**Hand-over note: bipedal humanoid robot for walking research**

I visited a robotics institute whose own workshop builds test machines for its partner laboratories. They want a small two-legged humanoid robot for studying balance, stepping and light reaching, twenty a year. It is a middle-priced tool: cost counts, but not before repairability.

- **Axes:** their control software expects 21 driven axes: one at the waist, six a leg, four an arm.
- **Stance:** work starts from a crouch with the knees bent 100 degrees. The robot must hold it for a whole charge, and stand on either foot alone for some seconds.
- **Size in that crouch:** at most 550 mm wide, 450 deep and 950 high, for their storage bays. The laser scanner must still see over 700 mm tables.
- **Mass:** at most 25 kg.
- **Hands:** each pushes or carries 1 kg at 400 mm or more from the shoulder. No grasping.
- **Speed:** leg joints must reach 700 degrees a second for a recovery step.
- **Supply:** 44.4 V on board, 200 W on average, 0.9 hours a charge. The battery is changed without tools.
- **Sensors they own:** a scanner 103.3 mm across and 72 high, 12 V, with one central 1/4-20 thread and two pin holes 88.9 apart, which needs a free view all round; and a stereo camera 99 wide, 23 high and 20 deep, with two M3 threads 45 apart at the back, looking forward.
- **Safety:** a stop button on the robot cuts all drives but leaves the computer running, and only a deliberate restart brings them back. If power fails, the robot must sink, not drop.
- **Start-up:** no homing run after switching on.
- **Repair:** laboratory staff change a failed joint drive with hand tools, from a small stock of spares.
- **Place:** indoors, dry, level floors.

# The design

## What the crouch asks of each axis

I budget 18 kg, so 177 N. Thigh and shin are 220 mm each, at 50° to the vertical. The hip then stands over the ankle, and the knee lies 220 × sin 50° = 168.5 mm ahead.

| Axis | Load | Needs, N m | Has, N m |
|---|---|---|---|
| Knee, two feet | 88.5 N × 0.1685 m | 14.9 | 20.8 lasting |
| Knee, one foot | 177 N × 0.1685 m | 29.8 | 40 for seconds |
| Hip and ankle pitch, weight at the toes | 177 N × 0.135 m | 24 | 30 for seconds |
| Hip roll, one foot | estimate, to be tested | 19 | 20.8 lasting |
| Ankle roll, weight on the sole's edge | 177 N × 0.030 m | 5.3 | 20.8 lasting |
| Hip yaw, waist | turning only when upright | small | 20.8 and 14.2 |
| Three shoulder axes | 9.81 N × 0.458 m | 4.5 and the arm | 14.2 lasting |
| Elbow | 9.81 N × 0.238 m | 2.3 and the forearm | 14.2 lasting |

At the shoulder 9.7 N m remain for the arm itself, as much as 4.5 kg hung at the elbow.

Links of 260 mm would raise the two-foot knee load to 17.6 N m. Links of 180 would take 40 mm from the middle of each link, where cables and their coupling must fit.

## Choices that shape the robot

| Question | Taken | Rejected, and why |
|---|---|---|
| Gearing | two planetary stages, 4.875² = 23.8:1 | one stage: 0.95 × 4.875 = 4.6 N m. Strain wave at 50:1: 5,830 rpm for 700°/s |
| Drive sizes | one housing and gear train, two motor lengths | a smaller arm drive is lighter, but doubles the kinds of gear, bearing and spare part |
| Ankle | a drive on each axis | rods from the shin lighten the foot, but add joints with play and pieces used nowhere else |
| Links | aluminium spar, nylon shell | all nylon crushes at the drive pins; all aluminium is heavier |

## One drive, 21 times

The drive measures 81.5 mm over its ribs and 41 from cap to output face. An outer-rotor motor surrounds the gears, so both share the same length. Leg motors give 0.95 N m: 0.95 × 23.77 × 0.92 = 20.8 N m at the joint. Arms and waist have a shorter stack of 0.65 N m, for 14.2.

Both stages run in one 62-tooth ring, with suns of 16 and planets of 23 teeth, module 0.6. At 40 N m each slow planet's tooth takes 40 / 4.875 / (3 × 0.0048 m) = 570 N on a 9 mm face, so suns and planets are case-hardened.

A crossed roller bearing of 30 × 46 × 8 carries the output. The three planet pins run on into the link and carry the torque; six M3 screws clamp. At the knee each pin takes 40 / (3 × 0.0117 m) = 1,140 N. On 2 mm of full pin that is 114 MPa: easy for 7075, which yields near 500, far too much for nylon, which breaks near 50. Hence metal meets every output.

A friction brake would add length and mass to all 21 drives. Instead, three transistors short the windings whenever a driver is off, and the robot sinks onto rubber knee buffers. A magnetic encoder counts 46 rotor turns without power; the widest range, 240° at the shoulder, needs 240 / 360 × 23.77 = 15.8.

## Forks, cages and the 7 mm step

At shoulder, hip and ankle three or two axes meet in one point, inside a milled cage that serves all three places in two hands. The next link is a fork: its outer blade is screwed to the output, its inner blade turns on a 15 × 21 × 4 ball bearing. In upper arm and thigh the spar's flat outer side becomes the next joint's cheek, which sets that joint 7 mm further out. The shin sets the ankle out by as much again, so the feet stand 193.5 mm apart.

## Materials and processes

Twenty robots need 420 drives, which suits turning, milling and hobbing. Shells at 20 to 60 a year don't pay for moulds.

| Pieces | Material | Process, and what it asks |
|---|---|---|
| Drive housing, cap | 6061 | milled from two sides; bearing seats bored in line |
| Rotor bell, planet carrier, ring nut, idler hub | 7075 | turned, then milled or drilled |
| Output flange, waist collar | 6061 | turned |
| Suns, planets | 16MnCr5 | hobbed, case-hardened, ground |
| Ring gear, carrier disc | 42CrMo4, tempered | turned, broached; no heat afterwards |
| Thrust plate and ring | spring steel | laser cut |
| Cages, pelvis, yaw spacers | 6061 | milled |
| Spars, foot blades | 7075; upper arm 6061 | milled from plate |
| Hip and ankle brackets | 6061 angle | sawn, milled |
| Shoulder bracket | 6061 | laser cut, bent once |
| Link shells, feet, torso, chest plate, covers | PA12 | sintered; hollows need ways out for powder |
| Trays; base plate, pelvis floor and forearm tang | 5052; 6061 | laser cut |
| Back cover; battery door | acetal; ABS | laser cut |
| Hand balls, sole pads | natural rubber | pressed |

Motors, bearings, pins, plugs, battery, computer and switchgear are bought.

## Power, and stopping it

The pack holds 44.4 V × 5 Ah = 222 Wh; 200 W for 0.9 h uses 180. It slides into the torso through its own door and plugs itself in.

Five chains leave a fused board. The drivers' limits add up to 13.3 A a leg and 10.4 an arm, on 15 A fuses. All chains together reach 50 A, the main breaker's rating, and the 12 V rail adds about 1 A. A trip would stop the computer too, so this stays open: the controller must cap the summed current.

The stop button has two contacts. One drops the contactor, the other opens the soft start switch. The contactor holds itself in, so only the start button restores the drives. The 12 V converter is fed ahead of it, and the computer stays on.

## Cables across moving joints

Cables run inside the links and loop behind the joints. Each limb's chain parts at a tied coupling in upper arm, thigh and shin, so only a single plug has to pass a slot. Steel pegs stop waist, hip yaw and shoulder pitch; a hook on the shin stops the knee 8° past straight.

## Building and repairing

1. Build and test each drive on the bench.
2. Screw waist and hip yaw drives into the pelvis; add collar and base plate, then the fitted-out torso.
3. Build legs, then arms, outward from the body.
4. Slide the wired electronics in from the back, close it, insert the pack, zero the joints once.

A drive comes out after its screws, cable tie and plug, once the links beyond it are off, and the spar, cover or pelvis floor that shuts it in. The pelvis floor comes off only after both legs. At knee and elbow the coupling in the link is parted first; the shoulder pitch drives are unplugged through the torso's open back.

## Check against the brief

| Target | Verdict |
|---|---|
| 21 axes | met: 1 + 12 + 8 |
| Knee at 100° | met: range to 120° |
| Crouch for a whole charge | torque met, 16.9 of 20.8 N m at 20.5 kg; heat to be tested |
| One foot for some seconds | torque met at 20.5 kg: knee 33.9 of 40 N m, hip roll about 21.6 of 30; heating and balance to be tested |
| 550 × 450 × 950 mm | met: 479 × 383 × 854; about 400 deep with the cable loops |
| Scanner over 700 mm | met: its window starts at 802 |
| 25 kg | met by estimate: 18 to 20.5 kg |
| 1 kg at 400 mm | met: 458 to the ball's centre; load 4.5 and elbow drive (under 1 kg) at most 2.2 of 14.2 N m |
| 700°/s | not shown: drivers allow 840, but at 700 their current limit leaves hip yaw and ankles 44.4 × 1.7 / 12.2 = 6.2 N m before losses. The step's torque, and the motor's speed on a nearly empty pack, must be worked out; to be tested under load |
| 0.9 h at 200 W | met on capacity until the pack fades to 81%; the average draw is to be tested |
| Battery without tools | met: two thumb screws |
| Sensors | mounts met: scanner on top, camera in the chest. The scanner's level view is free with the arms down; its steepest lines must be checked against the shoulders, and raised arms block it |
| Stop and restart | met by the circuit |
| Sinks without power | to be tested; the gates hold for about half a minute, and the sinking time must be worked out against that |
| No homing | met once zeroed; the encoder chip's pins and field window must be checked before boards are ordered |
| Drive changed with hand tools | met, with two kinds of drive to stock; time to be tested |
| Indoor use | met; the drive's cap is only spigoted, not sealed |
| Cost | not costed; needs quotes, and the institute's price limit |

Weak spots still open:

- **Mass:** the pieces may add up to about 20.5 kg. The knee then needs 16.9 N m on two feet and 33.9 on one, and hip and ankle pitch 27.1 of 30 at the toes. The mass must be summed from the model before release.
- **One-legged crouch:** it exceeds the knee's lasting torque, so walking should use straighter knees; whether the institute's gaits allow that is still to be asked. Hip roll has under a tenth in hand, which the extra mass would use up (19 × 20.5 / 18 = 21.6 N m); its 30 N m peak then covers the seconds on one foot.
- **Nylon:** I estimate 18 MPa in the foot at the ankle's peak torque. That, and the shin's hook with the knee driven hard against it, need a fatigue and a strength sum, then tests.

design.py (build123d, millimetres) builds the pieces and their assembly, and ends with product, the parts list, where each made piece names the folder of its shop programs. Part 1 of 5:

FILE: design.py
"""Bipedal research humanoid: 21 axes, each driven by a two-stage planetary joint module of one size."""

import math
from functools import cache

from build123d import *


# ---------------------------------------------------------------- skeleton
DECK = 782  # top of the torso over the floor; torso and pelvis heights count from it
SHOULDER_X, SHOULDER_Z = 178, -47
HIP_X, HIP_Z = 85, -406
LINK = 220  # upper arm, thigh and shin, from axis to axis
FOREARM, BALL_D = 238, 50
LEG_BEND = 50  # thigh and shin against the vertical
ANKLE_HEIGHT = DECK + HIP_Z - 2 * LINK * math.cos(math.radians(LEG_BEND))
ARM_SWING = 8
ARM_ROLL = {"left": 11, "right": 1}
ELBOW_BEND = {"left": 82, "right": 84}

# ---------------------------------------------------------------- joint module: z = 0 on its front face, output at +z
BODY_D, BODY_L, HOUSING_L = 74, 27, 24
RIB_CIRCLE, RIB_D, RIB_BLEND = 75, 6.5, 3.3
RIB_ANGLES = range(20, 360, 40)  # the socket looks along +x, between two ribs
RIB_THREAD = 9
LUG_ANGLES, LUG_THREAD, LUG_BORE, LUG_DEPTH = (80, 200, 280), 5.5, 4.2, 2.1  # for the cap's screws
DUCT_ANGLE, DUCT_R, DUCT_D, DUCT_WALL = 160, 36, 7, 1.25  # carries the phase leads past the rotor
GROOVE_W, GROOVE_R, GROOVE_FLOOR = 6.35, 29.5, -2  # leads them along the front wall from the winding to the duct
GUARD_FOOT, GUARD_WEB, GUARD_BEND, GUARD_WALL, GUARD_PLAY = (32, -4.4), 35.4, 2.2, 0.85, 0.1  # walls them off from the rotor: r and z of its foot, r of its web
PHASE_LEAD = (1.2, 4.4)  # thickness and width
BOSS_D, BOSS_H = 50, 6.5
CAP_D, CAP_END, CAP_CHAMFER = 64, -34, 2.5
RETAINER_D, RETAINER_PITCH, RETAINER_BORE, RETAINER_T = 47, 0.5, 37.3, 2  # a ring nut, M47 x 0.5
RETAINER_CIRCLE, RETAINER_ANGLES, RETAINER_HOLE = 43, range(30, 360, 60), 1.6  # for a pin spanner
FLANGE_D, FLANGE_FACE = 37, 7
SEAL_CORD, SEAL_GROOVE, SEAL_W = 1, FLANGE_D + 1.7, 1.3  # a greased O-ring in the retainer runs on the flange's rim, squeezed 15%, at 0.3 m/s
OUT_CIRCLE, OUT_ANGLES = 24, range(30, 360, 60)
PILOT_D, PILOT_PLAY, PILOT_H = 10, 0.1, 2
MOTOR_ROOM, FRONT_WALL = 70.2, 3
STATOR_D, STATOR_BORE, STACK_TOP, WINDING = 63, 45, -5.5, 2.2
STACKS = {"leg": 13, "arm": 9}  # the waist has the arms' motor
HUB_D, HUB_SHOULDER, HUB_END = STATOR_BORE - 0.04, 51, -21.8
ROTOR_D, ROTOR_SEAT, AIR_GAP, ROTOR_END = 69, 66.4, 0.3, -21.2
MODULE, PRESSURE_ANGLE, SUN_TEETH, PLANET_TEETH = 0.6, 25, 16, 23  # both stages have these teeth, and run in one ring gear
BACKLASH, RING_BACKLASH = 0.025, 0.045  # off each tooth; the ring's mesh bears 0.075 of error in its centre distance
RING_TEETH = SUN_TEETH + 2 * PLANET_TEETH
STAGE = 1 + RING_TEETH / SUN_TEETH
RATIO = STAGE**2
ORBIT = MODULE * (SUN_TEETH + PLANET_TEETH) / 2
PLANET_ANGLES = (0, 120, 240)
GEAR_TOP, GEAR_W, FAST_W, DISC_D, DISC_T, GEAR_GAP = -5.5, 9, 3, 30, 2.3, 0.1  # the slow planets, the fast stage's carrier disc, the fast planets
DISC_HOLE_CIRCLE, DISC_HOLE_D = 20.4, 6  # between the pins: they lighten the disc, and pass grease from stage to stage
GEAR_END = GEAR_TOP - GEAR_W
DISC_END = GEAR_END - 2 * GEAR_GAP - DISC_T
FAST_END = DISC_END - GEAR_GAP - FAST_W
THRUST_T, THRUST_PLATE, THRUST_RING = 0.3, (7, 35), (17, 41.2)  # hard steel at both ends of the gears: bore and outside; the plate turns 0.5 inside the ring's teeth
RING_SEAT, RING_END, RING_L = 41.5, FAST_END - GEAR_GAP, 15
GLUE_PLAY = 0.02  # for retaining compound
RING_D = RING_SEAT - GLUE_PLAY  # a slip fit, which leaves the thin ring and the stator's hub round and true to size
RING_LUG_D, RING_LUG_CIRCLE, RING_LUG_H, RING_COLLAR = 4, 40, 1.4, (39, 43.8)  # eight lugs, milled from a collar, key the ring gear in pockets of the housing
BULKHEAD, RING_LUG_FLOOR = RING_END - THRUST_T, RING_END + RING_L - 0.1
NEEDLES, BUSH = (5, 9, GEAR_W), (3, 4.5, FAST_W)  # in the planets: bore, outside, width
PIN_D, PIN_L, FAST_PIN_D, FAST_PIN_L, PIN_PRESS, PIN_PLAY = NEEDLES[0], 24, BUSH[0], 5, 0.02, 0.03
DRIVE_DEPTH = 3  # the three planet pins run on through the flange, and drive each link in reamed holes
MAIN_BEARING = (30, 46, 8)
MAIN_TOP = BOSS_H - RETAINER_T
MAIN_FLOOR = MAIN_TOP - MAIN_BEARING[2]
RELIEF_D, RELIEF_W, RELIEF_END = RETAINER_D + 0.2, 1.3, MAIN_TOP - 1.2
CARRIER_FACE, CARRIER_BACK, CARRIER_SHOULDER, POST_D = MAIN_TOP - 0.2, -5.1, 34, 12  # the flange bears on the bearing's ring, not on the carrier
SUN_BEARING = (4, 9, 4)  # 684, in the carrier
ROTOR_BEARING, ROTOR_FLANGE, ROTOR_BOSS = (12, 18, 4), (19.5, 0.8), 22  # F6701, in the bulkhead
SUN_SEAT, ROTOR_BEARING_SEAT = SUN_BEARING[1] - 0.012, ROTOR_BEARING[1] - 0.012  # N7
ROTOR_BEARING_END = BULKHEAD - ROTOR_BEARING[2]
SUN_NOSE_D, SUN_WAIST, SLOW_SUN_BORE = SUN_BEARING[0] - 0.01, 4.5, 4.8  # the slow sun floats on the rotor's shaft, and so shares its load
SUN_PILOT, SUN_NECK, SUN_TAIL, SUN_END, SUN_HEX, HEX_PLAY = 8, -22.5, 7, -25.7, 6, 0.04  # the pilot centres the shaft in the bell; a hexagon drives it, and is bedded in retaining compound so that it stays square
BELL_FRONT, BELL_WEB, BELL_RIM, DISH_D, DISH_FLOOR, DISH_T, BELL_HUB, BELL_END = -22.3, 1.3, 1.6, 23.2, -24.9, 1.1, 13, -27.5
BELL_HOLES, BELL_HOLE_D = 44, 13
MAGNET_D, MAGNET_H = 10, 1.5  # a bonded grade: it gives 22 to 25 mT in the encoder, which counts turns between 16 and 31
SPIGOT_D, SPIGOT_BORE, SPIGOT_H, SPIGOT_FLOOR, CAP_ROOM, CAP_LEDGE = MOTOR_ROOM - 0.06, 67.8, 2, -25.5, 60.5, -31
WINDOW_FLOOR, WINDOW_PLAY = -29.7, 0.5
BOARD_D, BOARD_T, BOARD_CIRCLE, BOARD_ANGLES, BOARD_TURN = 59, 1.6, 53, (60, 220, 300), DUCT_ANGLE - 180  # the motor's socket lies on the board's -x
PAD_D, PAD_T, PAD_SEAT, PAD_FLOOR = 47.5, 1.5, 47.8, CAP_LEDGE - 1.3  # the board squeezes the pad in its recess
PAD_ROOM, LEAD_FLOOR = 59.6, CAP_LEDGE - 0.8  # room for the board's clipped leads
LEDGE_D, LEDGE_CIRCLE = 12, 60  # the board stands on three lugs, and has no copper there
SOCKET_W, SOCKET_H, SOCKET_L, SOCKET_MOUTH, PLUG_L = 13.6, 5.2, 11, 30.5, 9  # XT30 with two signal pins
SOCKET_Z = CAP_LEDGE + BOARD_T + SOCKET_H / 2
PLUG_ROOM = SOCKET_W / 2 + 0.7  # half the width of its groove in a cheek
SOCKET_ROW, SOCKET_POLES, SOCKET_HOLE = -SOCKET_L - 2.2, (4.4, -0.6), 1.9  # its power pins, from the mouth
MOTOR_SOCKET, MOTOR_MOUTH, MOTOR_PLUG_L = (15, 4, 5.5), 29.5, 3.5  # width, height, length
MOTOR_SOCKET_Z = CAP_LEDGE + BOARD_T + MOTOR_SOCKET[1] / 2
PHASE_X, PHASE_Y, WIRE_HOLE, BATTERY_HOLE = -21, (5, 0, -5), 1.4, 3
TONGUE_W, TONGUE_END, TONGUE_UNDER, TONGUE_PLAY = 11, 44.7, -30.8, 0.4  # a tie round this tongue of the cap grips the cables and shuts the plug in
TIE_W, TIE_T, TIE_AT = 2.5, 1, SOCKET_MOUTH + PLUG_L + 0.2

# ---------------------------------------------------------------- cheeks and forks: z = 0 amid the module, x along the link
HALF = BODY_L / 2
CHEEK_T, CHEEK_ROUND, CHEEK_BORE = 6, 5, 50.1
CHEEK = HALF + CHEEK_T
SPAR_IN, SPAR_T = HALF + FLANGE_FACE, 6
SPAR_OUT = SPAR_IN + SPAR_T
STEP = SPAR_OUT - CHEEK  # each link sets the next module so much further out
DOME_TOP, DOME_FLOOR = -26, -21
BLADE_IN, BLADE_OUT = -26.5, -31
EYE_R, EYE_ROUND, BLADE_L = 16, 1.5, 66
SWEEP_R = 50.5  # room of a fork round the cheeks
LOOP_ROOM = 5.5  # swung right back, a fork leaves so much round the roll bracket for the cables
IDLER_BEARING = (15, 21, 4)  # 6702
IDLER_SEAT = IDLER_BEARING[1] + 0.2  # room for glue in the sintered seat
IDLER_D, IDLER_T, IDLER_BORE, IDLER_SCREW = 31, 1.5, 10, 2.2
HEAD_BORE, HEAD_DEPTH = 6, 3.2  # counterbore for M3
CLEAR = {2: 2.4, 2.2: 2.4, 3: 3.4, 4: 4.5}
TAP_DRILL = {2: 1.6, 3: 2.5, 4: 3.3}
SINK = {2.2: 4.4, 3: 6.8, 4: 9}  # for countersunk heads
ROLL_FACE = 55  # from a pitch axis to the front face of its roll module
CAGE_BACK, CAGE_WALL, CAGE_WALL_Y = ROLL_FACE - FLANGE_FACE, 4.8, (-16, 25)
CAGE_SOCKET, CAGE_BRIDGE_TOP, CAGE_REAMED = 330, -8, CAGE_WALL + 0.5
CAGE_NOTCH = 43.5  # from so far out, the cover's rim is open under the cables
CAGE_CORNERS = ((-24, 40, 9), (-44.5, 19, 16), (-44.5, -21, 18), (-20, -44.5, 18), (22, -44.5, 18), (CAGE_BACK, -18, 14), (CAGE_BACK, 26, 14), (35, 40, 7))
KNUCKLE_CORNERS = ((-45, 22, 10), (-45, -22, 10), (-24, -42.5, 16), (23, -42.5, 16), (46, -21, 18), (46, 21, 18), (23, 42.5, 16), (-24, 42.5, 16))
HOLLOW_CIRCLE, HOLLOW_D, HOLLOW_DEPTH = 52, 19.05, 2  # the outer cheek is dished round its bore
KNUCKLE_BRIDGE = 7  # the bridge round a knee or elbow starts so far past the axis
SPAR_BLEND, SPAR_FADE, CREASE_D, CREASE_DEPTH = 7, 3.5, 7.938, 0.7  # a crease marks the cheek off from the bar
LUG_Z, CROSS_Z, RIB_W, RIB_L = 11, 15, 12, 16  # ribs on the spars take screws from behind
LINK_WALL, CROSS_SEAT = 3, 11
CABLE_SLOT, CABLE_IN, CABLE_Z, SHIN_CABLE_IN, SHIN_CABLE_Z = (26, 8), 104, -2, 74, -11  # a slot in the back of each link passes a plug
# the loom parts in each link, at a plug and socket that are tied in a cradle
COUPLING, SHIN_COUPLING, CRADLE_T, CRADLE_PLAY = (144, -3.2, -3.7), (120, 14, 2), 2, 0.2  # the socket's mouth
SHIN_HATCH = (132, 48, 18)  # x, length and width of the opening over the shin's cradle; the ankle's lead leaves by it, behind the bracket and clear of the cage
BUFFER, BUFFER_STUD, BUFFER_X, BUFFER_Z, KNEE_STOP = (15, 15), 10, 64, 11, 123  # the shin meets it so far from the knee, and at this angle
KNEE_STRETCH, TRACK_END, TRACK_R = 8, 14, 42.5  # so far past straight, a hook on the shin meets the end of a track in the knee's bridge: that end's angle, and the track's floor
HOOK_X, HOOK_Y, HOOK_W, HOOK_THROAT, HOOK_PLAY = (37, 56), 28, 17, 49, 0.8  # the throat's radius passes the rest of the bridge
LINK_EDGE = {"upper arm": ((34, EYE_R, 60), (105, 27.5, 300), (190, 30)), "thigh": ((30, EYE_R, 60), (125, 26, 300), (190, 29.5))}
LINK_RIBS, WINDOW_X = (86, 124), 158
LINK_ROWS = {  # x, inner side, its corner radius
    "upper arm": ((42, -29, 3), (56, -29, 4), (70, -27.5, 8), (86, -23.5, 13), (104, -19.5, 16), (124, -16.3, 15), (146, -13.6, 10), (168, -12.5, 4), (190, -12.4, 3)),
    "thigh": ((42, -29, 3), (56, -29, 4), (70, -27, 7), (86, -22, 8), (104, -18, 8), (124, -15.3, 7.5), (146, -13.3, 7), (168, -12.7, 5), (179, -12.6, 4.5), (190, -12.4, 4)),
}
CROTCH = ((SPAR_IN + 1, 0), (SPAR_IN + 1, 60, 4), (9, 71, 14), (-8, 63, 20), (BLADE_IN, 45, 8), (BLADE_IN, 0))  # z, x
ANGLE_T = 6.35  # wall of the 4 x 4 inch angle
SHIN_END = LINK - 44 - ANGLE_T
SHIN_EDGE = ((48, EYE_R, 120), (SHIN_END, 30, 5.5))
SHIN_RIBS, SHIN_LUG, SHIN_SCREWS_Y, SHIN_INSERT_Z = (84,), 12, 14, -3
SHIN_ROWS = ((42, -28.5, 3), (56, -28.5, 3), (70, -27.5, 4), (88, -24, 5), (108, -19.5, 6), (128, -15.8, 6), (148, -13.5, 6), (SHIN_END - 6, -12.6, 5.5), (SHIN_END + 2, -12.5, 5.5))
FOREARM_ROWS = ((40, 17.5, BLADE_OUT, SPAR_OUT, 2), (62, 18.5, -30, SPAR_OUT, 3.5), (100, 16.5, -22, 26, 6), (140, 14, -14, 24, 7.5), (180, 12.2, -8, 21.5, 9), (216, 11.5, -5, 19, 10.5))  # x, half depth, z0, z1, radius
FOREARM_GAP = ((SPAR_IN, -20), (SPAR_IN, 54, 6), (17, 66, 20), (8.2, 204, 0.7), (5.8, 204, 0.7), (-11, 57, 4), (BLADE_IN, 51, 5), (BLADE_IN, -20))  # z, x
TANG_T, TANG_EDGE, TANG_PLAY = 2.66, ((24, EYE_R, 20), (44, 12, 20), (92, 11, 5)), 0.15  # a plate in the outer prong takes the elbow's torque
TANG_MOUTH = 61  # the tang's pocket lies open toward the gap up to here, where its wall is 2 thick
FOREARM_ROOM, POWDER_HOLE, POWDER_PORT = (98, 212), 6, (-21, 10)  # both prongs are hollow: x of the outer one's room; ways out for the powder, z of the inner and width of the outer
BALL_SEAT, BALL_PEG_D, BALL_PEG_L = 22, 16, 26

# ---------------------------------------------------------------- brackets
SEAT_R, SEAT_BORE, CORNER_ROUND = 41.8, 50.3, 3
PLATE_T, BEND_R, BEND_K = 4.76, 14.3, 0.5
BEND_START, BEND_LENGTH = ROLL_FACE - PLATE_T - BEND_R, math.pi / 2 * (BEND_R + BEND_K * PLATE_T)
SEAT_ANGLES, SHOULDER_ANGLES = range(-160, 161, 40), range(-120, 121, 40)  # screws of a roll module; at the shoulder two ribs lie over the bend
YAW_FACE, ROOT_FACE = -346, 121
HIP_DROP = YAW_FACE - FLANGE_FACE - HIP_Z
ROOT_REACH = SHOULDER_X - ROOT_FACE - FLANGE_FACE
BRACKET_EYE = 19
ANKLE_LEG = ((-29, CHEEK, 5), (8, CHEEK, 8), (40, SEAT_R, 8), (ROLL_FACE, SEAT_R))  # y, half width
SHIN_PEGS, SHIN_PEG = ((-22, 5), (14, -8)), (4, 3)  # y, z on the shin's end: they locate the ankle bracket

# ---------------------------------------------------------------- stops, a little past the ranges of waist, hip yaw and shoulder pitch
PEG_D, PEG_CIRCLE, PEG_SLOT = 5, 59, 5.6
PEG_L = {"waist": 20, "hip": 12, "shoulder": 8}
WAIST_STOP, YAW_STOP, PEG_DIP = 95, 48, 6  # each peg dips so far under the flange's face, into a slot
SLEEVE_D, SLEEVE_HEAD, SLEEVE_STEP = 5.5, 9, 2  # the shoulder modules' screws clamp these sleeves, not the nylon
STOP_SLEEVES, STOP_SLEEVE_H, SHOULDER_PEG = (20, 100), 2.5, 30  # two sleeves stand proud: so many degrees ahead of straight down; the peg, so many over the rear

# ---------------------------------------------------------------- foot: x outward from its middle, y to the rear, z from the floor
FOOT_W, FOOT_MID = SPAR_OUT - BLADE_OUT, (SPAR_OUT + BLADE_OUT) / 2
TOE_Y, TOE_R, PRONGS_W, SLOT_W, SLOT_END, HEEL_Y, HEEL_W = -134, 18, 53, 12, -38, 33, 44
FOOT_TOP = ((TOE_Y - 2, 10), (-90, 10, 150), (-24, 31, 70), (8, 32))
FOOT_UNDER = ((TOE_Y - 2, 4.5), (-86, 4, 150), (-18, 23.5, 26), (9, 5, 6))
HEEL_TOP, HEEL_SOLE, HEEL_FROM, INSTEP_BACK = 11, 5, 5, 13
FOOT_RIB_X, FOOT_RIB_W, FOOT_RIB_H, FOOT_RIB_Y = 14.5, 7, 3, (-115, -43)
PAD_END, PAD_RIM, PAD_TOP = -55, 1.2, ((TOE_Y - 3, 9.3), (-108, 9), (-84, 10.5), (-55, 14))
TAPER_FROM, TAPERS = 49, {"outer": 6, "inner": 8}  # from so far under the ankle each blade narrows at the back; the inner one so passes the bracket with room for the ankle's loop
FOOT_LUG, FOOT_LUG_Z, FOOT_LUG_TOE, FOOT_PLAY = (22.5, 28.5), -6, 23, 0.2  # the blade's lug reaches past the foot's middle, in a pocket under the instep
SOLE_SCREWS = ((14, 5), (0, -8))  # both stand behind the lug's toe, where the foot bends most
WASHER, FOOT_SLEEVE = (4.3, 12, 1), (4.3, 8, 10)  # the screws clamp sleeves, and large washers spread the load on the nylon
FOOT_SEAT = FOOT_LUG[0] - FOOT_SLEEVE[2]
KEEL_X, KEEL_W, KEEL = 14.5, 11, ((-114, 5), (-104, 2.5), (-70, 2.5, 60), (-26, 8.5, 80), (6, 8.5))  # under each prong, and on to the heel
KEEL_WEB = ((SLOT_END, 18), (-22, KEEL[-1][1], 20), KEEL[-1])  # behind the slot the keels are one beam
ROOT_BLEND = 7

# ---------------------------------------------------------------- pelvis
PELVIS_TOP, PELVIS_T, PELVIS_X, PELVIS_Y, PELVIS_CUT, PELVIS_WALL = -308, 3.5, 126.5, 47, 28.5, 5
BUMP_X, BUMP_Y, BUMP_END, NOTCH_X, NOTCH_Y = 34, 52, -361, 25, 28
WAIST_FACE = PELVIS_TOP - PELVIS_T
POST_X, POST_Y, POST_R, POST_THREAD = 42.5, 38, 6, 9
IMU_SIZE, IMU_HOLES, IMU_Y, COVER_SCREWS_X, COVER_END = (24, 22, 7), 17, -27, 26, -8
COLLAR_D, COLLAR_BORE, COLLAR_CIRCLE, COLLAR_FLOOR, COLLAR_CHAMFER, COLLAR_STEP = 70, 58, 64, 6, 6, (48, 16)
COLLAR_RECESS, PEG_LAND = (64, 38), (8, 4.5)  # the bore is wider under the threads: diameter and top; a flat in the chamfer for the stop peg: width and height
COLLAR_SCREWS, COLLAR_THREAD, COLLAR_WINDOW, DOWEL_D, DOWEL_L = 8, 9, (22, 22, 28), 3, 8  # window: width, height, centre over the flange

# ---------------------------------------------------------------- torso
TORSO_X, TORSO_Y, TORSO_CUT, RIM, TORSO_END, TORSO_WALL = 125, 62, (25, 20), -2.5, -202, 3
BELLY_X, BELLY_END, BELLY_R, BELLY_BLEND = 60, -252, 15, 14
DECK_X, DECK_T, DECK_R = 63, 5, 12
LIDAR_D, LIDAR_Y, LIDAR_BANDS, LIDAR_PINS = 103.3, 4, (20, 38, 14), 88.9
LIDAR_THREAD, LIDAR_SEAT, LIDAR_LEAD = 7.1, -6.3, (150, 10)  # 1/4-20; its cable leaves at this angle and height
CHEST_PLAN = ((100, -TORSO_Y), (89, -77.5), (59, -92))
CHEST_ARCH, CHEST_RISE, CHEST_WALL = ((14, -136), (31, -154), (66, -175), (101, -176)), 42, 2.5
CAMERA_SIZE, CAMERA_Z, CAMERA_HOLES, CAMERA_ROUND, CAMERA_FLARE = (99, 20, 23), -49, 45, 1.6, 1.2
CAMERA_EYES = ((-36, 5, 5), (-8, 11, 5), (23, 5, 5), (38, 5, 5))  # x, width, height
CHEST_SCREWS = ((66, -40), (-66, -40), (60, -112), (-60, -112))
HATCH_X, HATCH_TOP, HATCH_PLAY = TORSO_X - TORSO_CUT[0] - 1, -14, 0.4
HATCH_SCREWS = [(side * x, z) for side in (1, -1) for x, z in ((20, HATCH_TOP - 6), (HATCH_X - 4, -104))]
DOOR_TOP, DOOR_SCREWS = -142.5, [(side * (HATCH_X - 4), -170) for side in (1, -1)]  # the battery has a door of its own
BASE_T, BASE_PLAY, BASE_LEDGE = 3.04, 0.3, 3  # the base plate closes the belly from below
BASE_SCREWS = [(sx * 42, sy * 53) for sx in (1, -1) for sy in (1, -1)]
PACK, PACK_FRONT, FOAM, BAY_FLARE = (155, 99, 53), -43, (140, 3, 40), (4, 11)
DOCK, DOCK_X, DOCK_EARS, DOCK_NOSE, DOCK_POLES = (22, 11, 13), -48, (27, 2.5), 8, 14  # XT90 with two signal pins: width, height, depth
TRAY_T, TRAY_Z, TIER, TRAY_FRONT, TRAY_NOTCH = 2.66, -142.5, 55, -54, (64, -44)
TRAY_SIZES = ((87, 45), (77, 32))  # half length, rear edge
TRAY_WINDOWS = ((-27, 27, -33, 3, 5), (-16, 52, -12, 20, 5))  # under power board and computer, for air
TRAY_SCREWS = [(side * 82.5, y) for side in (1, -1) for y in (-44, 36)]
TRAY_POSTS = [(side * 72, y) for side in (1, -1) for y in (-48, 26)]
POWER_SIZE, POWER_AT, POWER_LIFT = (110, 36), (0, -12), 14
POWER_HOLES = [(sx * 34, sy * (POWER_SIZE[1] / 2 - 4.5)) for sx in (1, -1) for sy in (1, -1)]
POWER_SOCKETS = {  # x, y of the mouth, and its heading
    "right arm": (-POWER_SIZE[0] / 2, 0, 180),
    "right leg": (-19, -POWER_SIZE[1] / 2, 270),
    "waist": (0, -POWER_SIZE[1] / 2, 270),
    "left leg": (19, -POWER_SIZE[1] / 2, 270),
    "left arm": (POWER_SIZE[0] / 2, 0, 0),
}
POWER_PADS = {"plus": (-14, 11.5), "minus": (-24, 11.5), "converter": (27.5, 12.5), "switch": (27.5, 8), "CAN": (2.5, 13)}
FUSE_PINS, FUSE_HOLE = (9.92, 3.4), 1.78  # a holder for a mini blade fuse stands behind each socket
POWER_FUSES = {chain: (x, 1.6, 0) if heading == 270 else (math.copysign(35.3, x), 0, heading + 90) for chain, (x, _, heading) in POWER_SOCKETS.items()}  # centre, and heading toward the chain's end
UNITS = {  # deck, centre, size, distance of the two screws along x
    "Contactor": ("power", (-36, 27), (40, 34, 36), 28),
    "Fuse holder": ("power", (-3, 32), (22, 22, 18), 12),
    "Converter": ("power", (32, 27), (44, 34, 22), 32),
    "Return post": ("power", (-67.5, 38), (20, 12, 10), 12),
    "Soft start switch": ("hanging", (8, -36), (56, 32, 13), 44),
    "Computer": ("computer", (18, -15.5), (100, 76, 27), 86),
    "CAN adapter": ("computer", (-56, 6), (40, 30, 16), 28),
    "Lidar interface": ("computer", (-56, -27), (40, 32, 16), 28),
    "Brake chopper": ("belly", (0, 46), (60, 18, 18), 44),
}
PLUGS = {  # the nose's width and thickness, and the body's width, thickness and length; no two kinds mate
    "XT30 plug": ((9.4, 4.4), (11, 6, 6)),
    "Supply plug": ((6.9, 3.9), (8.5, 5.5, 6)),
    "Control plug": ((10.4, 3), (12, 4.6, 6)),
    "Signal plug": ((4.4, 2.8), (6, 4.4, 6)),
    "CAN plug": ((16.3, 3.2), (18, 4.8, 6)),
    "Lidar plug": ((8, 8), (10, 10, 6)),
    "USB-C plug": ((8.3, 2.4), (12, 6.5, 10)),
    "RJ45 plug": ((11.7, 8), (13.5, 10, 10)),
}
PORTS = {  # sockets in each unit's top, from its centre
    "Contactor": {"coil": (14, 9, "Control plug")},
    "Converter": {"input": (-16, -9, "XT30 plug"), "stop and fan": (-16, 9, "Control plug"), "computer": (0, 9, "Supply plug"), "lidar": (14, 9, "Supply plug")},
    "Soft start switch": {"enable": (22, -8, "Signal plug")},
    "Computer": {"inertial unit": (-42, -31, "USB-C plug"), "camera": (-42, -17, "USB-C plug"), "lidar": (-42, -2, "RJ45 plug"), "CAN": (-42, 14, "USB-C plug"), "power": (-42, 28, "Supply plug")},
    "CAN adapter": {"USB": (12, -6, "USB-C plug"), "buses": (0, 2, "CAN plug"), "battery": (-10, -9, "Signal plug")},
    "Lidar interface": {"Ethernet": (12, 4, "RJ45 plug"), "lidar": (-2, -6, "Lidar plug"), "power": (-12, 8, "Supply plug")},
    "Brake chopper": {"rail": (10, 0, "XT30 plug")},
}
STUDS = {  # place on the unit, and heading
    "Contactor": {"line": ((-4, 11, 36), (0, 0, 1)), "load": ((-12, -17, 30), (0, -1, 0))},
    "Fuse holder": {"line": ((-4, 6, 18), (0, 0, 1)), "load": ((4, -6, 18), (0, 0, 1))},
    "Return post": {"battery": ((-5, 0, 10), (0, 0, 1)), "board": ((5, 0, 10), (0, 0, 1))},
    "Soft start switch": {"line": ((-28, 0, 6.5), (-1, 0, 0)), "load": ((-22, -16, 6.5), (0, -1, 0)), "minus": ((19.5, -16, 6.5), (0, -1, 0))},
}
PORT_DEPTH, STUD_L = 5, 3
VENTS, VENT_W, VENT_PITCH = (20, 29, 34, 36, 34, 29, 20), 3, 5
STOP_DEEP, STOP_BLOCK, STOP_TABS = 28, (17.8, 8.8), 13.3
START_AT, START_DEEP, START_TABS = (44, -32), 18, 5
STOP_HOLE, BREAKER_HOLE, HATCH_HOLE = 16.2, 12.2, 3.9
STOP_AT, BREAKER_AT, FAN_AT, FAN, FAN_T, FAN_HOLES = (0, -34), (-48, -30), (0, -116), 40, 10, 32
CAMERA_CABLE_X, GROMMET_Z, GROMMET_D = 40, -122, 15  # a bus plug passes the hole before the slit grommet goes in
BUS_D, TRUNK_D = 4, 4.5
WAIST_CABLES = {"left leg": (6, -271, TRUNK_D), "right leg": (-6, -271, TRUNK_D), "waist": (4, -281, TRUNK_D), "inertial unit": (-4, -282, 3)}  # x, z and diameter in the collar's window

SUBTRACT = Mode.SUBTRACT
FROM_BOTTOM = (Align.CENTER, Align.CENTER, Align.MIN)
SIDE_VIEW = Plane((0, 0, 0), x_dir=(0, 0, 1), z_dir=(0, 1, 0))  # sketches in (z, x), extruded along y


# ---------------------------------------------------------------- features
def polar(r, angle):
    return r * math.cos(math.radians(angle)), r * math.sin(math.radians(angle))


def circle_of(d, angles, turn=0, centre=(0, 0)):
    return [(centre[0] + x, centre[1] + y) for x, y in (polar(d / 2, a + turn) for a in angles)]


def round_corners(sketch, corners):
    """Fillets the corners (x, y, r) of the sketch in hand."""
    for x, y, r in corners:
        fillet(sketch.vertices().sort_by_distance((x, y, 0))[0], r)


def outline(*corners):
    """A polygon of corners (x, y) or (x, y, radius)."""
    with BuildSketch() as sketch:
        Polygon(*[c[:2] for c in corners], align=None)
        round_corners(sketch, [c for c in corners if len(c) > 2])
    return sketch.sketch


def about_x(*corners):
    """Corners above the x axis, and their mirror images."""
    return [(c[0], -c[1], *c[2:]) for c in corners] + list(corners[::-1])


def about_y(*corners):
    return list(corners) + [(-c[0], *c[1:]) for c in corners[::-1]]


def oblong(x0, x1, y0, y1, r=0):
    return outline(*[(x, y, r) if r else (x, y) for x, y in ((x0, y0), (x1, y0), (x1, y1), (x0, y1))])


def slab(sketch, z0, z1, mode=Mode.ADD, plane=Plane.XY):
    return extrude(plane.offset(z0) * sketch, amount=z1 - z0, dir=plane.z_dir, mode=mode)


def turned(*profile, mode=Mode.ADD, at=(0, 0, 0)):
    """Revolves corners (r, z) or (r, z, radius) about an upright axis."""
    return revolve(Pos(at) * (Plane.XZ * outline(*profile)), Axis(at, (0, 0, 1)), mode=mode)


def posts(points, d, z0, z1, plane=Plane.XY, mode=Mode.ADD):
    with Locations(*[plane.location * Pos(x, y, min(z0, z1)) for x, y in points]):
        Cylinder(d / 2, abs(z1 - z0), align=FROM_BOTTOM, mode=mode)


def holes(points, d, z0, z1, plane=Plane.XY):
    posts(points, d, z0, z1, plane, SUBTRACT)


def counterbored(points, face, through, plane=Plane.XY, size=3, bore=HEAD_BORE, depth=HEAD_DEPTH):
    holes(points, CLEAR[size], face, through, plane)
    holes(points, bore, face, face + math.copysign(depth, through - face), plane)


def countersunk(points, face, through, plane=Plane.XY, size=3):
    holes(points, CLEAR[size], face, through, plane)
    flip = Rot(0, 0, 0) if through > face else Rot(180, 0, 0)
    with Locations(*[plane.location * Pos(x, y, face) * flip for x, y in points]):
        Cone(SINK[size] / 2, 1, SINK[size] / 2 - 1, align=FROM_BOTTOM, mode=SUBTRACT)


def tapped(points, size, face, end, plane=Plane.XY, run_on=2):
    """Blind threads, with the tap drill's hole beyond them."""
    holes(points, size, face, end, plane)
    holes(points, TAP_DRILL[size], face, end + math.copysign(run_on, end - face), plane)


def other_hand(part, about=Plane.XZ):
    with BuildPart() as piece:
        mirror(part, about)
    return piece.part


CENTRE = [(0, 0)]
OUT_HOLES = circle_of(OUT_CIRCLE, OUT_ANGLES)
PIN_HOLES = circle_of(2 * ORBIT, PLANET_ANGLES)
DRIVE_D = PIN_D + PIN_PLAY


def rib_holes(socket=0, centre=(0, 0)):
    return circle_of(RIB_CIRCLE, RIB_ANGLES, socket, centre)


def output_seat(face, back, plane=Plane.XY, depth=DRIVE_DEPTH):
    """Where a link sits on a module's flange: the pilot's bore and the reamed holes of the three pins."""
    way = math.copysign(1, back - face)
    holes(CENTRE, PILOT_D, face, back, plane)
    holes(PIN_HOLES, DRIVE_D, face, face + way * depth, plane)
    holes(PIN_HOLES, PIN_D - 0.2, face, face + way * (depth + 0.6), plane)


def arc_slot(r0, r1, heading, half):
    """Between two radii, half so many degrees to each side of a heading, with round ends."""
    with BuildSketch() as sketch:
        with BuildLine(mode=Mode.PRIVATE) as middle:
            CenterArc((0, 0), (r0 + r1) / 2, heading - half, 2 * half)
        SlotArc(middle.edges()[0], r1 - r0)
    return sketch.sketch


# ---------------------------------------------------------------- joint module
LUG_HOLES = circle_of(RIB_CIRCLE, LUG_ANGLES)
RETAINER_HOLES = circle_of(RETAINER_CIRCLE, RETAINER_ANGLES)
BOARD_HOLES = circle_of(BOARD_CIRCLE, BOARD_ANGLES)
LEDGE_HOLES = circle_of(BOARD_CIRCLE, BOARD_ANGLES, BOARD_TURN)
DUCT_AT = [polar(DUCT_R, DUCT_ANGLE)]
RING_LUGS = circle_of(RING_LUG_CIRCLE, range(0, 360, 45))


@cache
def module_outline():
    """The drum with its ribs, the cap's lugs and the duct."""
    with BuildSketch() as sketch:
        Circle(BODY_D / 2)
        with Locations(*circle_of(RIB_CIRCLE, (*RIB_ANGLES, *LUG_ANGLES))):
            Circle(RIB_D / 2)
        with Locations(polar(DUCT_R, DUCT_ANGLE)):
            Circle(DUCT_D / 2 + DUCT_WALL)
        fillet([v for v in sketch.vertices() if abs(Vector(v).length - BODY_D / 2) < 0.01 and abs(v.Y) > 0.01], RIB_BLEND)
    return sketch.sketch


def lead_way(play=0):
    """The duct, and the groove that leads to it; on +x."""
    with BuildSketch() as sketch:
        with Locations((DUCT_R, 0)):
            Circle(DUCT_D / 2 - play)
        with Locations(((GROOVE_R + DUCT_R) / 2, 0)):
            SlotCenterToCenter(DUCT_R - GROOVE_R, GROOVE_W - 2 * play)
    return sketch.sketch


def make_module_housing():
    seat, rear, thread = MAIN_BEARING[1] / 2, ROTOR_BEARING_SEAT / 2, RETAINER_D / 2
    flange, flange_floor = ROTOR_FLANGE[0] / 2 + 0.2, BULKHEAD - ROTOR_FLANGE[1]
    with BuildPart() as piece:
        slab(module_outline(), -HOUSING_L, 0)
        turned((0, 0), (BOSS_D / 2, 0), (BOSS_D / 2, BOSS_H - 0.3), (BOSS_D / 2 - 0.3, BOSS_H), (0, BOSS_H))
        # from the back: the motor's room round the stator hub
        turned((0, -HOUSING_L), (MOTOR_ROOM / 2, -HOUSING_L), (MOTOR_ROOM / 2, -FRONT_WALL), (HUB_SHOULDER / 2, -FRONT_WALL), (HUB_SHOULDER / 2, STACK_TOP),
               (HUB_D / 2, STACK_TOP), (HUB_D / 2, HUB_END + 0.3), (HUB_D / 2 - 0.3, HUB_END), (0, HUB_END), mode=SUBTRACT)
        posts(CENTRE, ROTOR_BOSS, -HOUSING_L, HUB_END)
        # from the front: the retainer's thread and its relief, output bearing, ring gear, rotor bearing
        turned((0, BOSS_H), (thread, BOSS_H), (thread, RELIEF_END + RELIEF_W), (RELIEF_D / 2, RELIEF_END + RELIEF_W), (RELIEF_D / 2, RELIEF_END), (seat, RELIEF_END), (seat, MAIN_FLOOR),
               (RING_SEAT / 2 + 0.3, MAIN_FLOOR), (RING_SEAT / 2, MAIN_FLOOR - 0.3), (RING_SEAT / 2, BULKHEAD), (flange, BULKHEAD), (flange, flange_floor), (rear, flange_floor),
               (rear, -HOUSING_L), (0, -HOUSING_L), mode=SUBTRACT)
        holes(RING_LUGS, RING_LUG_D, MAIN_FLOOR, RING_LUG_FLOOR)
        holes(DUCT_AT, DUCT_D, -HOUSING_L, -FRONT_WALL)
        slab(Rot(0, 0, DUCT_ANGLE) * lead_way(), -FRONT_WALL, GROOVE_FLOOR, SUBTRACT)
        holes(rib_holes(), TAP_DRILL[3], 0, -HOUSING_L)
        holes(rib_holes(), 3, 0, -RIB_THREAD)
        holes(rib_holes(), 3, -HOUSING_L, RIB_THREAD - HOUSING_L)
        tapped(LUG_HOLES, 2, -HOUSING_L, LUG_THREAD - HOUSING_L, run_on=1.2)
    return piece.part


def make_lead_guard():
    """A channel, glued into duct and groove with its back to the rotor; the cap's window lies behind it. In the module's frame, on +x."""
    (toe, sole), reach, half = GUARD_FOOT, DUCT_R + 1.2, PHASE_LEAD[1] / 2
    side = lambda t: outline((toe - t, sole + t), (GUARD_WEB + t, sole + t, GUARD_BEND + t), (GUARD_WEB + t, -HOUSING_L - t), (reach + t, -HOUSING_L - t), (reach + t, GROOVE_FLOOR + t), (toe - t, GROOVE_FLOOR + t))
    with BuildPart() as piece:
        slab(lead_way(GUARD_PLAY), -HOUSING_L, GROOVE_FLOOR)
        slab(side(0), -DUCT_D, DUCT_D, Mode.INTERSECT, Plane.XZ)
        slab(side(GUARD_WALL), -half, half, SUBTRACT, Plane.XZ)
    return piece.part


def cap_windows():
    """For the bus plug and for the motor's plug."""
    window = lambda width: oblong(CAP_ROOM / 2 - 8, TONGUE_END + 5, -width / 2 - WINDOW_PLAY, width / 2 + WINDOW_PLAY)
    return window(SOCKET_W), Rot(0, 0, DUCT_ANGLE) * window(MOTOR_SOCKET[0])


def cap_floor_outline():
    """The room under the board, between its three lugs."""
    with BuildSketch() as sketch:
        Circle(PAD_ROOM / 2)
        with Locations(*circle_of(LEDGE_CIRCLE, BOARD_ANGLES, BOARD_TURN)):
            Circle(LEDGE_D / 2, mode=SUBTRACT)
        fillet([v for v in sketch.vertices() if abs(Vector(v).length - PAD_ROOM / 2) < 0.01 and abs(v.Y) > 0.01], RIB_BLEND)
    return sketch.sketch


def tongue_outline():
    """The dome and its tongue, whose ears keep the tie on."""
    half, ear = TONGUE_W / 2, TIE_AT + TIE_W + 0.2
    with BuildSketch() as sketch:
        Circle(CAP_D / 2)
        add(outline(*about_x((0, half), (ear, half, 2.1), (ear + 1.2, half + 1.2), (TONGUE_END, half + 1.2))))
        round_corners(sketch, [(CAP_D / 2 - 0.5, side * half, 2.1) for side in (1, -1)])
    return sketch.sketch


def make_module_cap():
    spigot = SPIGOT_D / 2
    with BuildPart() as piece:
        slab(module_outline(), -BODY_L, -HOUSING_L)
        turned((0, CAP_END), (CAP_D / 2 - CAP_CHAMFER, CAP_END), (CAP_D / 2, CAP_END + CAP_CHAMFER), (CAP_D / 2, -BODY_L), (0, -BODY_L))
        turned((0, -HOUSING_L), (spigot, -HOUSING_L), (spigot, SPIGOT_H - HOUSING_L - 0.3), (spigot - 0.3, SPIGOT_H - HOUSING_L), (0, SPIGOT_H - HOUSING_L))
        slab(tongue_outline(), TONGUE_UNDER, WINDOW_FLOOR)
        holes(CENTRE, SPIGOT_BORE, SPIGOT_FLOOR, SPIGOT_H - HOUSING_L)
        holes(CENTRE, CAP_ROOM, -HOUSING_L, CAP_LEDGE)
        slab(cap_floor_outline(), LEAD_FLOOR, CAP_LEDGE, SUBTRACT)
        holes(CENTRE, PAD_SEAT, PAD_FLOOR, LEAD_FLOOR)
        for window in cap_windows():
            slab(window, WINDOW_FLOOR, SPIGOT_H - HOUSING_L, SUBTRACT)
        holes(rib_holes(), CLEAR[3], -BODY_L, -HOUSING_L)
        counterbored(LUG_HOLES, -BODY_L, -HOUSING_L, size=2, bore=LUG_BORE, depth=LUG_DEPTH)
        holes(LEDGE_HOLES, 2, CAP_END, CAP_LEDGE)
    return piece.part


def bearing_retainer_profile():
    bore, thread = RETAINER_BORE / 2, RETAINER_D / 2
    return [(bore, 0), (thread - 0.3, 0), (thread, 0.3), (thread, RETAINER_T), (bore, RETAINER_T)]


def make_output_seal():
    with BuildPart() as piece:
        Torus((FLANGE_D + SEAL_CORD) / 2, SEAL_CORD / 2)
    return piece.part


def make_bearing_retainer():
    """Screwed down on the output bearing's outer ring, whatever its width."""
    with BuildPart() as piece:
        turned(*bearing_retainer_profile())
        holes(CENTRE, SEAL_GROOVE, (RETAINER_T - SEAL_W) / 2, (RETAINER_T + SEAL_W) / 2)
        holes(RETAINER_HOLES, RETAINER_HOLE, 0, RETAINER_T)
    return piece.part


SUN_NOSE = CARRIER_BACK + SUN_BEARING[2]


def planet_carrier_profile():
    seat, post, pilot, pocket = MAIN_BEARING[0] / 2 + 0.005, POST_D / 2 + 0.015, (PILOT_D - PILOT_PLAY) / 2, SUN_SEAT / 2
    post_top, top, relief = FLANGE_FACE - 0.2, FLANGE_FACE + PILOT_H, THRUST_PLATE[0] / 2
    return [(pocket + 0.3, CARRIER_BACK), (CARRIER_SHOULDER / 2, CARRIER_BACK), (CARRIER_SHOULDER / 2, MAIN_FLOOR), (seat, MAIN_FLOOR), (seat, CARRIER_FACE - 0.3), (seat - 0.3, CARRIER_FACE),
            (post, CARRIER_FACE), (post, post_top - 0.3), (post - 0.3, post_top), (pilot, post_top), (pilot, top - 0.5), (pilot - 0.5, top), (0, top),
            (0, CARRIER_FACE - 1), (relief, CARRIER_FACE - 1), (relief, SUN_NOSE), (pocket, SUN_NOSE), (pocket, CARRIER_BACK + 0.3)]


def make_planet_carrier():
    with BuildPart() as piece:
        turned(*planet_carrier_profile())
        holes(PIN_HOLES, PIN_D - PIN_PRESS, CARRIER_BACK, CARRIER_FACE)
        holes(OUT_HOLES, 3, CARRIER_BACK, CARRIER_FACE)
    return piece.part


def output_flange_profile():
    bore, rim = POST_D / 2, FLANGE_D / 2
    return [(bore + 0.3, MAIN_TOP), (CARRIER_SHOULDER / 2, MAIN_TOP), (CARRIER_SHOULDER / 2 + 0.3, MAIN_TOP + 0.3), (rim, MAIN_TOP + 0.3), (rim, FLANGE_FACE - 0.5), (rim - 0.5, FLANGE_FACE), (bore, FLANGE_FACE), (bore, MAIN_TOP + 0.3)]


def make_output_flange():
    """The link's screws draw it down on the output bearing's inner ring."""
    with BuildPart() as piece:
        turned(*output_flange_profile())
        holes(OUT_HOLES, CLEAR[3], MAIN_TOP, FLANGE_FACE)
        holes(PIN_HOLES, PIN_D + 0.2, MAIN_TOP, FLANGE_FACE)
    return piece.part


def make_thrust_plate():
    with BuildPart() as piece:
        add(make_washer(*THRUST_PLATE, THRUST_T))
        holes(PIN_HOLES, PIN_D + 0.2, 0, THRUST_T)
    return piece.part


def make_thrust_ring():
    return make_washer(*THRUST_RING, THRUST_T)


def gear_flank(teeth, inner, outer, play):
    """Three (radius, half angle) of an involute tooth, from radius inner to outer."""
    pitch, pressure = MODULE * teeth / 2, math.radians(PRESSURE_ANGLE)
    base = pitch * math.cos(pressure)
    involute = lambda a: math.tan(a) - a
    half = (MODULE * math.pi / 2 - play) / (2 * pitch) + involute(pressure)
    return [(r, math.degrees(half - involute(math.acos(min(base / r, 1))))) for r in (inner, pitch, outer)]


def gear_outline(teeth, ring=False, play=BACKLASH, addendum=1):
    """A tooth lies on +x. For a ring: the hole, with a gap on +x."""
    pitch = MODULE * teeth / 2
    below, above = (addendum, 1.25) if ring else (1.25, addendum)
    flank = gear_flank(teeth, pitch - below * MODULE, pitch + above * MODULE, -play if ring else play)
    step = 360 / teeth
    rising, falling = [polar(r, -a) for r, a in flank], [polar(r, a) for r, a in flank[::-1]]
    with BuildLine() as tooth:
        ThreePointArc(*rising)
        Line(rising[-1], falling[0])
        ThreePointArc(*falling)
        Line(falling[-1], polar(flank[0][0], step - flank[0][1]))
    with BuildSketch() as sketch:
        make_face([edge.rotate(Axis.Z, k * step) for k in range(teeth) for edge in tooth.edges()])
    return sketch.sketch


def ring_gear_profile(bore=0):
    seat, (inner, outer), top = RING_D / 2, (d / 2 for d in RING_COLLAR), RING_L + RING_LUG_H
    return [(bore / 2, 0), (seat - 0.3, 0), (seat, 0.5), (seat, RING_L), (outer, RING_L), (outer, top), (inner, top), (inner, RING_L), (bore / 2, RING_L)]


def ring_lugs():
    with BuildSketch() as sketch:
        with Locations(*RING_LUGS):
            Circle(RING_LUG_D / 2 - GLUE_PLAY)
    return sketch.sketch


def ring_teeth():
    return gear_outline(RING_TEETH, ring=True, play=RING_BACKLASH)


def make_ring_gear():
    with BuildSketch() as between_lugs:
        Circle(RING_COLLAR[1])
        add(ring_lugs(), mode=SUBTRACT)
    with BuildPart() as piece:
        turned(*ring_gear_profile())
        slab(between_lugs.sketch, RING_L, RING_L + RING_LUG_H, SUBTRACT)
        slab(ring_teeth(), 0, RING_L, SUBTRACT)
    return piece.part


def plain_gear(teeth, bore, width):
    with BuildPart() as piece:
        slab(gear_outline(teeth), 0, width)
        holes(CENTRE, bore, 0, width)
    return piece.part


PLANET_BORE, SLOW_SUN_L = NEEDLES[1] - 0.012, GEAR_TOP - DISC_END
FAST_BORE, BUSH_OVERSIZE = BUSH[1] + 0.004, 0.02  # H6: a wrapped bush is sold oversize and takes its bore from this seat; on an h6 pin it runs with about 0.03 of play
FAST_PIN_HOLE = FAST_PIN_D - 0.03


def make_planet_gear():
    return plain_gear(PLANET_TEETH, PLANET_BORE, GEAR_W)


def make_fast_planet():
    return plain_gear(PLANET_TEETH, FAST_BORE, FAST_W)


def make_slow_sun():
    return plain_gear(SUN_TEETH, SLOW_SUN_BORE, SLOW_SUN_L)


def spline_outline():
    """The slow sun's teeth are its spline; the play is for the retaining compound."""
    return gear_outline(SUN_TEETH, ring=True, play=0.05, addendum=0.7)


DISC_WINDOWS = circle_of(DISC_HOLE_CIRCLE, PLANET_ANGLES, 60)


def make_carrier_disc():
    with BuildPart() as piece:
        posts(CENTRE, DISC_D, 0, DISC_T)
        slab(spline_outline(), 0, DISC_T, SUBTRACT)
        holes(PIN_HOLES, FAST_PIN_HOLE, 0, DISC_T)
        holes(DISC_WINDOWS, DISC_HOLE_D, 0, DISC_T)
    return piece.part


SUN_TIP, SUN_FRONT, SUN_SEAT_END = MODULE * (SUN_TEETH / 2 + 1), DISC_END - GEAR_GAP, CARRIER_BACK - 0.3


def hexagon(across):
    with BuildSketch() as sketch:
        RegularPolygon(across / 2, 6, major_radius=False)
    return sketch.sketch

def sun_shaft_profile(stock=0):
    """With stock: the blank. It is pressed into the bell by its pilot, up to its teeth; its nose slides into the carrier's bearing."""
    pilot, nose, gear, tail = SUN_PILOT / 2 + 0.01 + stock, SUN_NOSE_D / 2 + stock, SUN_TIP if stock else SUN_PILOT / 2 + 0.02, SUN_TAIL / 2
    return [(0, SUN_END), (tail - 0.3, SUN_END), (tail, SUN_END + 0.3), (tail, SUN_NECK + 0.2), (pilot - 0.2, SUN_NECK + 0.2), (pilot, SUN_NECK + 0.4), (pilot, BULKHEAD), (gear, BULKHEAD),
            (gear, SUN_FRONT), (SUN_WAIST / 2, SUN_FRONT), (SUN_WAIST / 2, SUN_SEAT_END), (nose, SUN_SEAT_END), (nose, SUN_NOSE - 0.5), (nose - 0.5, SUN_NOSE), (0, SUN_NOSE)]


def make_sun_shaft():
    with BuildSketch() as flats:
        Circle(SUN_TAIL)
        add(hexagon(SUN_HEX), mode=SUBTRACT)
    with BuildPart() as piece:
        turned(*sun_shaft_profile())
        slab(flats.sketch, SUN_END, SUN_NECK + 0.2, SUBTRACT)
        slab(gear_outline(SUN_TEETH), BULKHEAD, SUN_FRONT)
    return piece.part


BELL_JOURNAL = ROTOR_BEARING[0] - GLUE_PLAY - 0.01  # the sun's pilot swells it by 0.01, and it still slips into its bearing: only the outer ring is pressed
BELL_SEAT, BELL_TOP = ROTOR_SEAT + 0.08, STACK_TOP - STACKS["leg"]


def rotor_bell_profile():
    """Its hub runs in the rotor bearing, and its web is dished round that bearing's boss."""
    journal, rim, hub, dish, magnet = BELL_JOURNAL / 2, BELL_SEAT / 2, BELL_HUB / 2, DISH_D / 2, MAGNET_D / 2 + 0.05
    back, dish_back = BELL_FRONT - BELL_WEB, DISH_FLOOR - DISH_T
    return [(SUN_PILOT / 2, BULKHEAD), (journal - 0.3, BULKHEAD), (journal, BULKHEAD - 0.3), (journal, ROTOR_BEARING_END), (hub, ROTOR_BEARING_END), (hub, DISH_FLOOR), (dish, DISH_FLOOR), (dish, BELL_FRONT),
            (rim - BELL_RIM, BELL_FRONT), (rim - BELL_RIM, BELL_TOP), (rim - 0.3, BELL_TOP), (rim, BELL_TOP - 0.3), (rim, ROTOR_END), (rim + 0.3, ROTOR_END), (rim + 0.3, back), (dish + BELL_WEB, back),
            (dish + BELL_WEB, dish_back), (hub, dish_back), (hub, BELL_END), (magnet, BELL_END), (magnet, BELL_END + MAGNET_H), (SUN_HEX / 2, BELL_END + MAGNET_H), (SUN_HEX / 2, SUN_NECK), (SUN_PILOT / 2, SUN_NECK)]


BELL_WINDOWS = circle_of(BELL_HOLES, range(0, 360, 45))


def make_rotor_bell():
    with BuildPart() as piece:
        turned(*rotor_bell_profile())
        slab(hexagon(SUN_HEX + HEX_PLAY), BELL_END, SUN_NECK, SUBTRACT)
        holes(BELL_WINDOWS, BELL_HOLE_D, BELL_FRONT - BELL_WEB, BELL_FRONT)
    return piece.part


def socket_pins(x, y, heading):
    c, s = polar(1, heading)
    return [(x + SOCKET_ROW * c - across * s, y + SOCKET_ROW * s + across * c) for across in SOCKET_POLES]


BOARD_SOCKET = (*polar(SOCKET_MOUTH, -BOARD_TURN), -BOARD_TURN)


def make_driver_board():
    with BuildPart() as piece:
        Cylinder(BOARD_D / 2, BOARD_T, align=FROM_BOTTOM)
        holes(BOARD_HOLES, 2.2, 0, BOARD_T)
        holes(socket_pins(*BOARD_SOCKET), SOCKET_HOLE, 0, BOARD_T)
        holes([(PHASE_X, y) for y in PHASE_Y], WIRE_HOLE, 0, BOARD_T)
    return piece.part


def make_motor_stator(stack):
    """Bought: 18 wound teeth on a yoke."""
    end, yoke = STACK_TOP - stack, HUB_SHOULDER / 2
    with BuildPart() as piece:
        turned((STATOR_BORE / 2, end), (STATOR_D / 2, end), (STATOR_D / 2, STACK_TOP), (STATOR_BORE / 2, STACK_TOP))
        with Locations((0, 0, STACK_TOP - stack / 2)):
            with PolarLocations(yoke + 2.7, 18):
                Box(4.6, 7.4, stack + 2 * WINDING)
    return piece.part


def make_motor_rotor(stack):
    """Bought: a steel ring lined with magnets."""
    inner, end = STATOR_D / 2 + AIR_GAP, STACK_TOP - stack
    with BuildPart() as piece:
        turned((inner, STACK_TOP), (inner, end), (ROTOR_SEAT / 2, end), (ROTOR_SEAT / 2, ROTOR_END), (ROTOR_D / 2, ROTOR_END), (ROTOR_D / 2, STACK_TOP))
    return piece.part


def make_disc(d, thickness):
    with BuildPart() as piece:
        Cylinder(d / 2, thickness, align=FROM_BOTTOM)
    return piece.part


def make_pin(d, length):
    with BuildPart() as piece:
        Cylinder(d / 2, length, align=FROM_BOTTOM)
        chamfer(piece.edges().filter_by(GeomType.CIRCLE), d / 10)
    return piece.part


def make_washer(bore, outside, thickness):
    with BuildPart() as piece:
        posts(CENTRE, outside, 0, thickness)
        holes(CENTRE, bore, 0, thickness)
    return piece.part


def make_insert(d, length):
    with BuildPart() as piece:
        posts(CENTRE, d + 1, -length, 0)
        holes(CENTRE, d, -length, 0)
    return piece.part


def make_bearing_ring(sizes, outer, flange=None):
    bore, outside, width = sizes
    split, edge = bore / 2 + (outside - bore) / 6, 0.3
    seat, race, inward = (outside / 2, split + 0.05, -edge) if outer else (bore / 2, split, edge)
    with BuildPart() as piece:
        turned((race, 0), (seat + inward, 0), (seat, edge), (seat, width - edge), (seat + inward, width), (race, width))
        if flange:
            turned((race, width - flange[1]), (flange[0] / 2, width - flange[1]), (flange[0] / 2, width), (race, width))
    return piece.part


def make_planet_bearing(bore, outside, width, oversize=0):
    return make_washer(bore + PIN_PLAY, outside + oversize, width)


def keyed_nose(width, height):
    """One cut corner keys the plug."""
    w, h = width / 2, height / 2
    return outline((-w, -h), (w, -h), (w, h - 1.2), (w - 1.2, h), (-w, h))


def make_socket(width, height, length, deep):
    """Bought; its mouth lies on x = 0."""
    with BuildPart() as piece:
        slab(oblong(-width / 2, width / 2, -height / 2, height / 2), -length, 0, plane=Plane.YZ)
        slab(keyed_nose(width - 1.6, height - 1.6), -deep, 0, SUBTRACT, Plane.YZ)
    return piece.part


def make_plug(width, height, length, deep):
    with BuildPart() as piece:
        slab(oblong(-width / 2, width / 2, -height / 2, height / 2, 1), 0, length, plane=Plane.YZ)
        slab(keyed_nose(width - 1.6, height - 1.6), -deep, 0, plane=Plane.YZ)
    return piece.part


def port_nose(kind):
    width, thickness = PLUGS[kind][0]
    if kind == "USB-C plug":
        return oblong(-thickness / 2, thickness / 2, -width / 2, width / 2, thickness / 2 - 0.1)
    return keyed_nose(thickness, width)


def make_unit_plug(kind):
    width, thickness, length = PLUGS[kind][1]
    with BuildPart() as piece:
        slab(oblong(-thickness / 2, thickness / 2, -width / 2, width / 2, 1), 0, length)
        slab(port_nose(kind), -PORT_DEPTH, 0)
    return piece.part


def make_cable_tie():
    """In the module's frame: round the cap's tongue and the cables behind the plug."""
    half, top = TONGUE_W / 2, SOCKET_Z + TRUNK_D / 2
    loop = lambda t: outline(*about_y((half + t, TONGUE_UNDER - t), (half + t, top + t, TRUNK_D / 2 + t)))
    with BuildPart() as piece:
        slab(loop(TIE_T), TIE_AT, TIE_AT + TIE_W, plane=Plane.YZ)
        slab(oblong(-2.5, 2.5, top, top + 3.6), TIE_AT - 1.1, TIE_AT + TIE_W + 1.1, plane=Plane.YZ)
        slab(loop(0), TIE_AT - 2, TIE_AT + TIE_W + 2, SUBTRACT, Plane.YZ)
        slab(oblong(-4, 4, top - 1, SOCKET_Z + SOCKET_H / 2 + 0.1), TIE_AT - 2, TIE_AT, SUBTRACT, Plane.YZ)
    return piece.part


def make_cradle_tie():
    """In a cable socket's frame: round the socket and the cradle's shelf."""
    half, top, at = SOCKET_W / 2, SOCKET_H / 2, -TIE_W - 1
    loop = lambda t: oblong(-half - t, half + t, -top - CRADLE_T - t, top + t, t)
    with BuildPart() as piece:
        slab(loop(TIE_T), at, at + TIE_W, plane=Plane.YZ)
        slab(oblong(-2.5, 2.5, top, top + 3.6), at - 1.1, at + TIE_W + 1.1, plane=Plane.YZ)
        slab(loop(0), at, at + TIE_W, SUBTRACT, Plane.YZ)
    return piece.part


def make_screw(kind, d, length):
    """A socket screw: "cap" to ISO 4762, "button" to ISO 7380, or "flat" to ISO 10642."""
    head = {"cap": {2: 3.8, 3: 5.5, 4: 7, 6.35: 9.5}, "button": {3: 5.7, 4: 7.6}, "flat": {2.2: 4.2, 3: 6.72, 4: 8.96}}[kind][d] / 2
    top = {"cap": d, "button": 0.55 * d, "flat": 0}[kind]
    neck = {"cap": [(d / 2, 0), (head, 0), (head, top)], "button": [(d / 2, 0), (head, 0), (head, 0.15 * top), (0.8 * head, 0.65 * top), (0.45 * head, top)], "flat": [(d / 2, d / 2 - head), (head, 0)]}[kind]
    with BuildPart() as piece:
        turned((0, -length), (d / 2, -length), *neck, (0, top))
        with BuildSketch(Plane.XY.offset(top)):
            RegularPolygon(0.4 * d if kind == "cap" else 0.33 * d, 6, major_radius=False)
        extrude(amount=-0.45 * d, mode=SUBTRACT)
    return piece.part


# ---------------------------------------------------------------- cages of shoulder, hip and ankle: x toward the roll module, y toward the link above
CAGE_WALL_PLANE = Plane((0, 0, 0), x_dir=(0, 0, 1), z_dir=(1, 0, 0))  # a pin stands on +z


def cage_wall_outline():
    low, high = CAGE_WALL_Y
    with BuildSketch() as sketch:
        add(oblong(CAGE_BACK - CAGE_WALL, CAGE_BACK, low, high))
        add(outline(*CAGE_CORNERS), mode=Mode.INTERSECT)
    return sketch.sketch
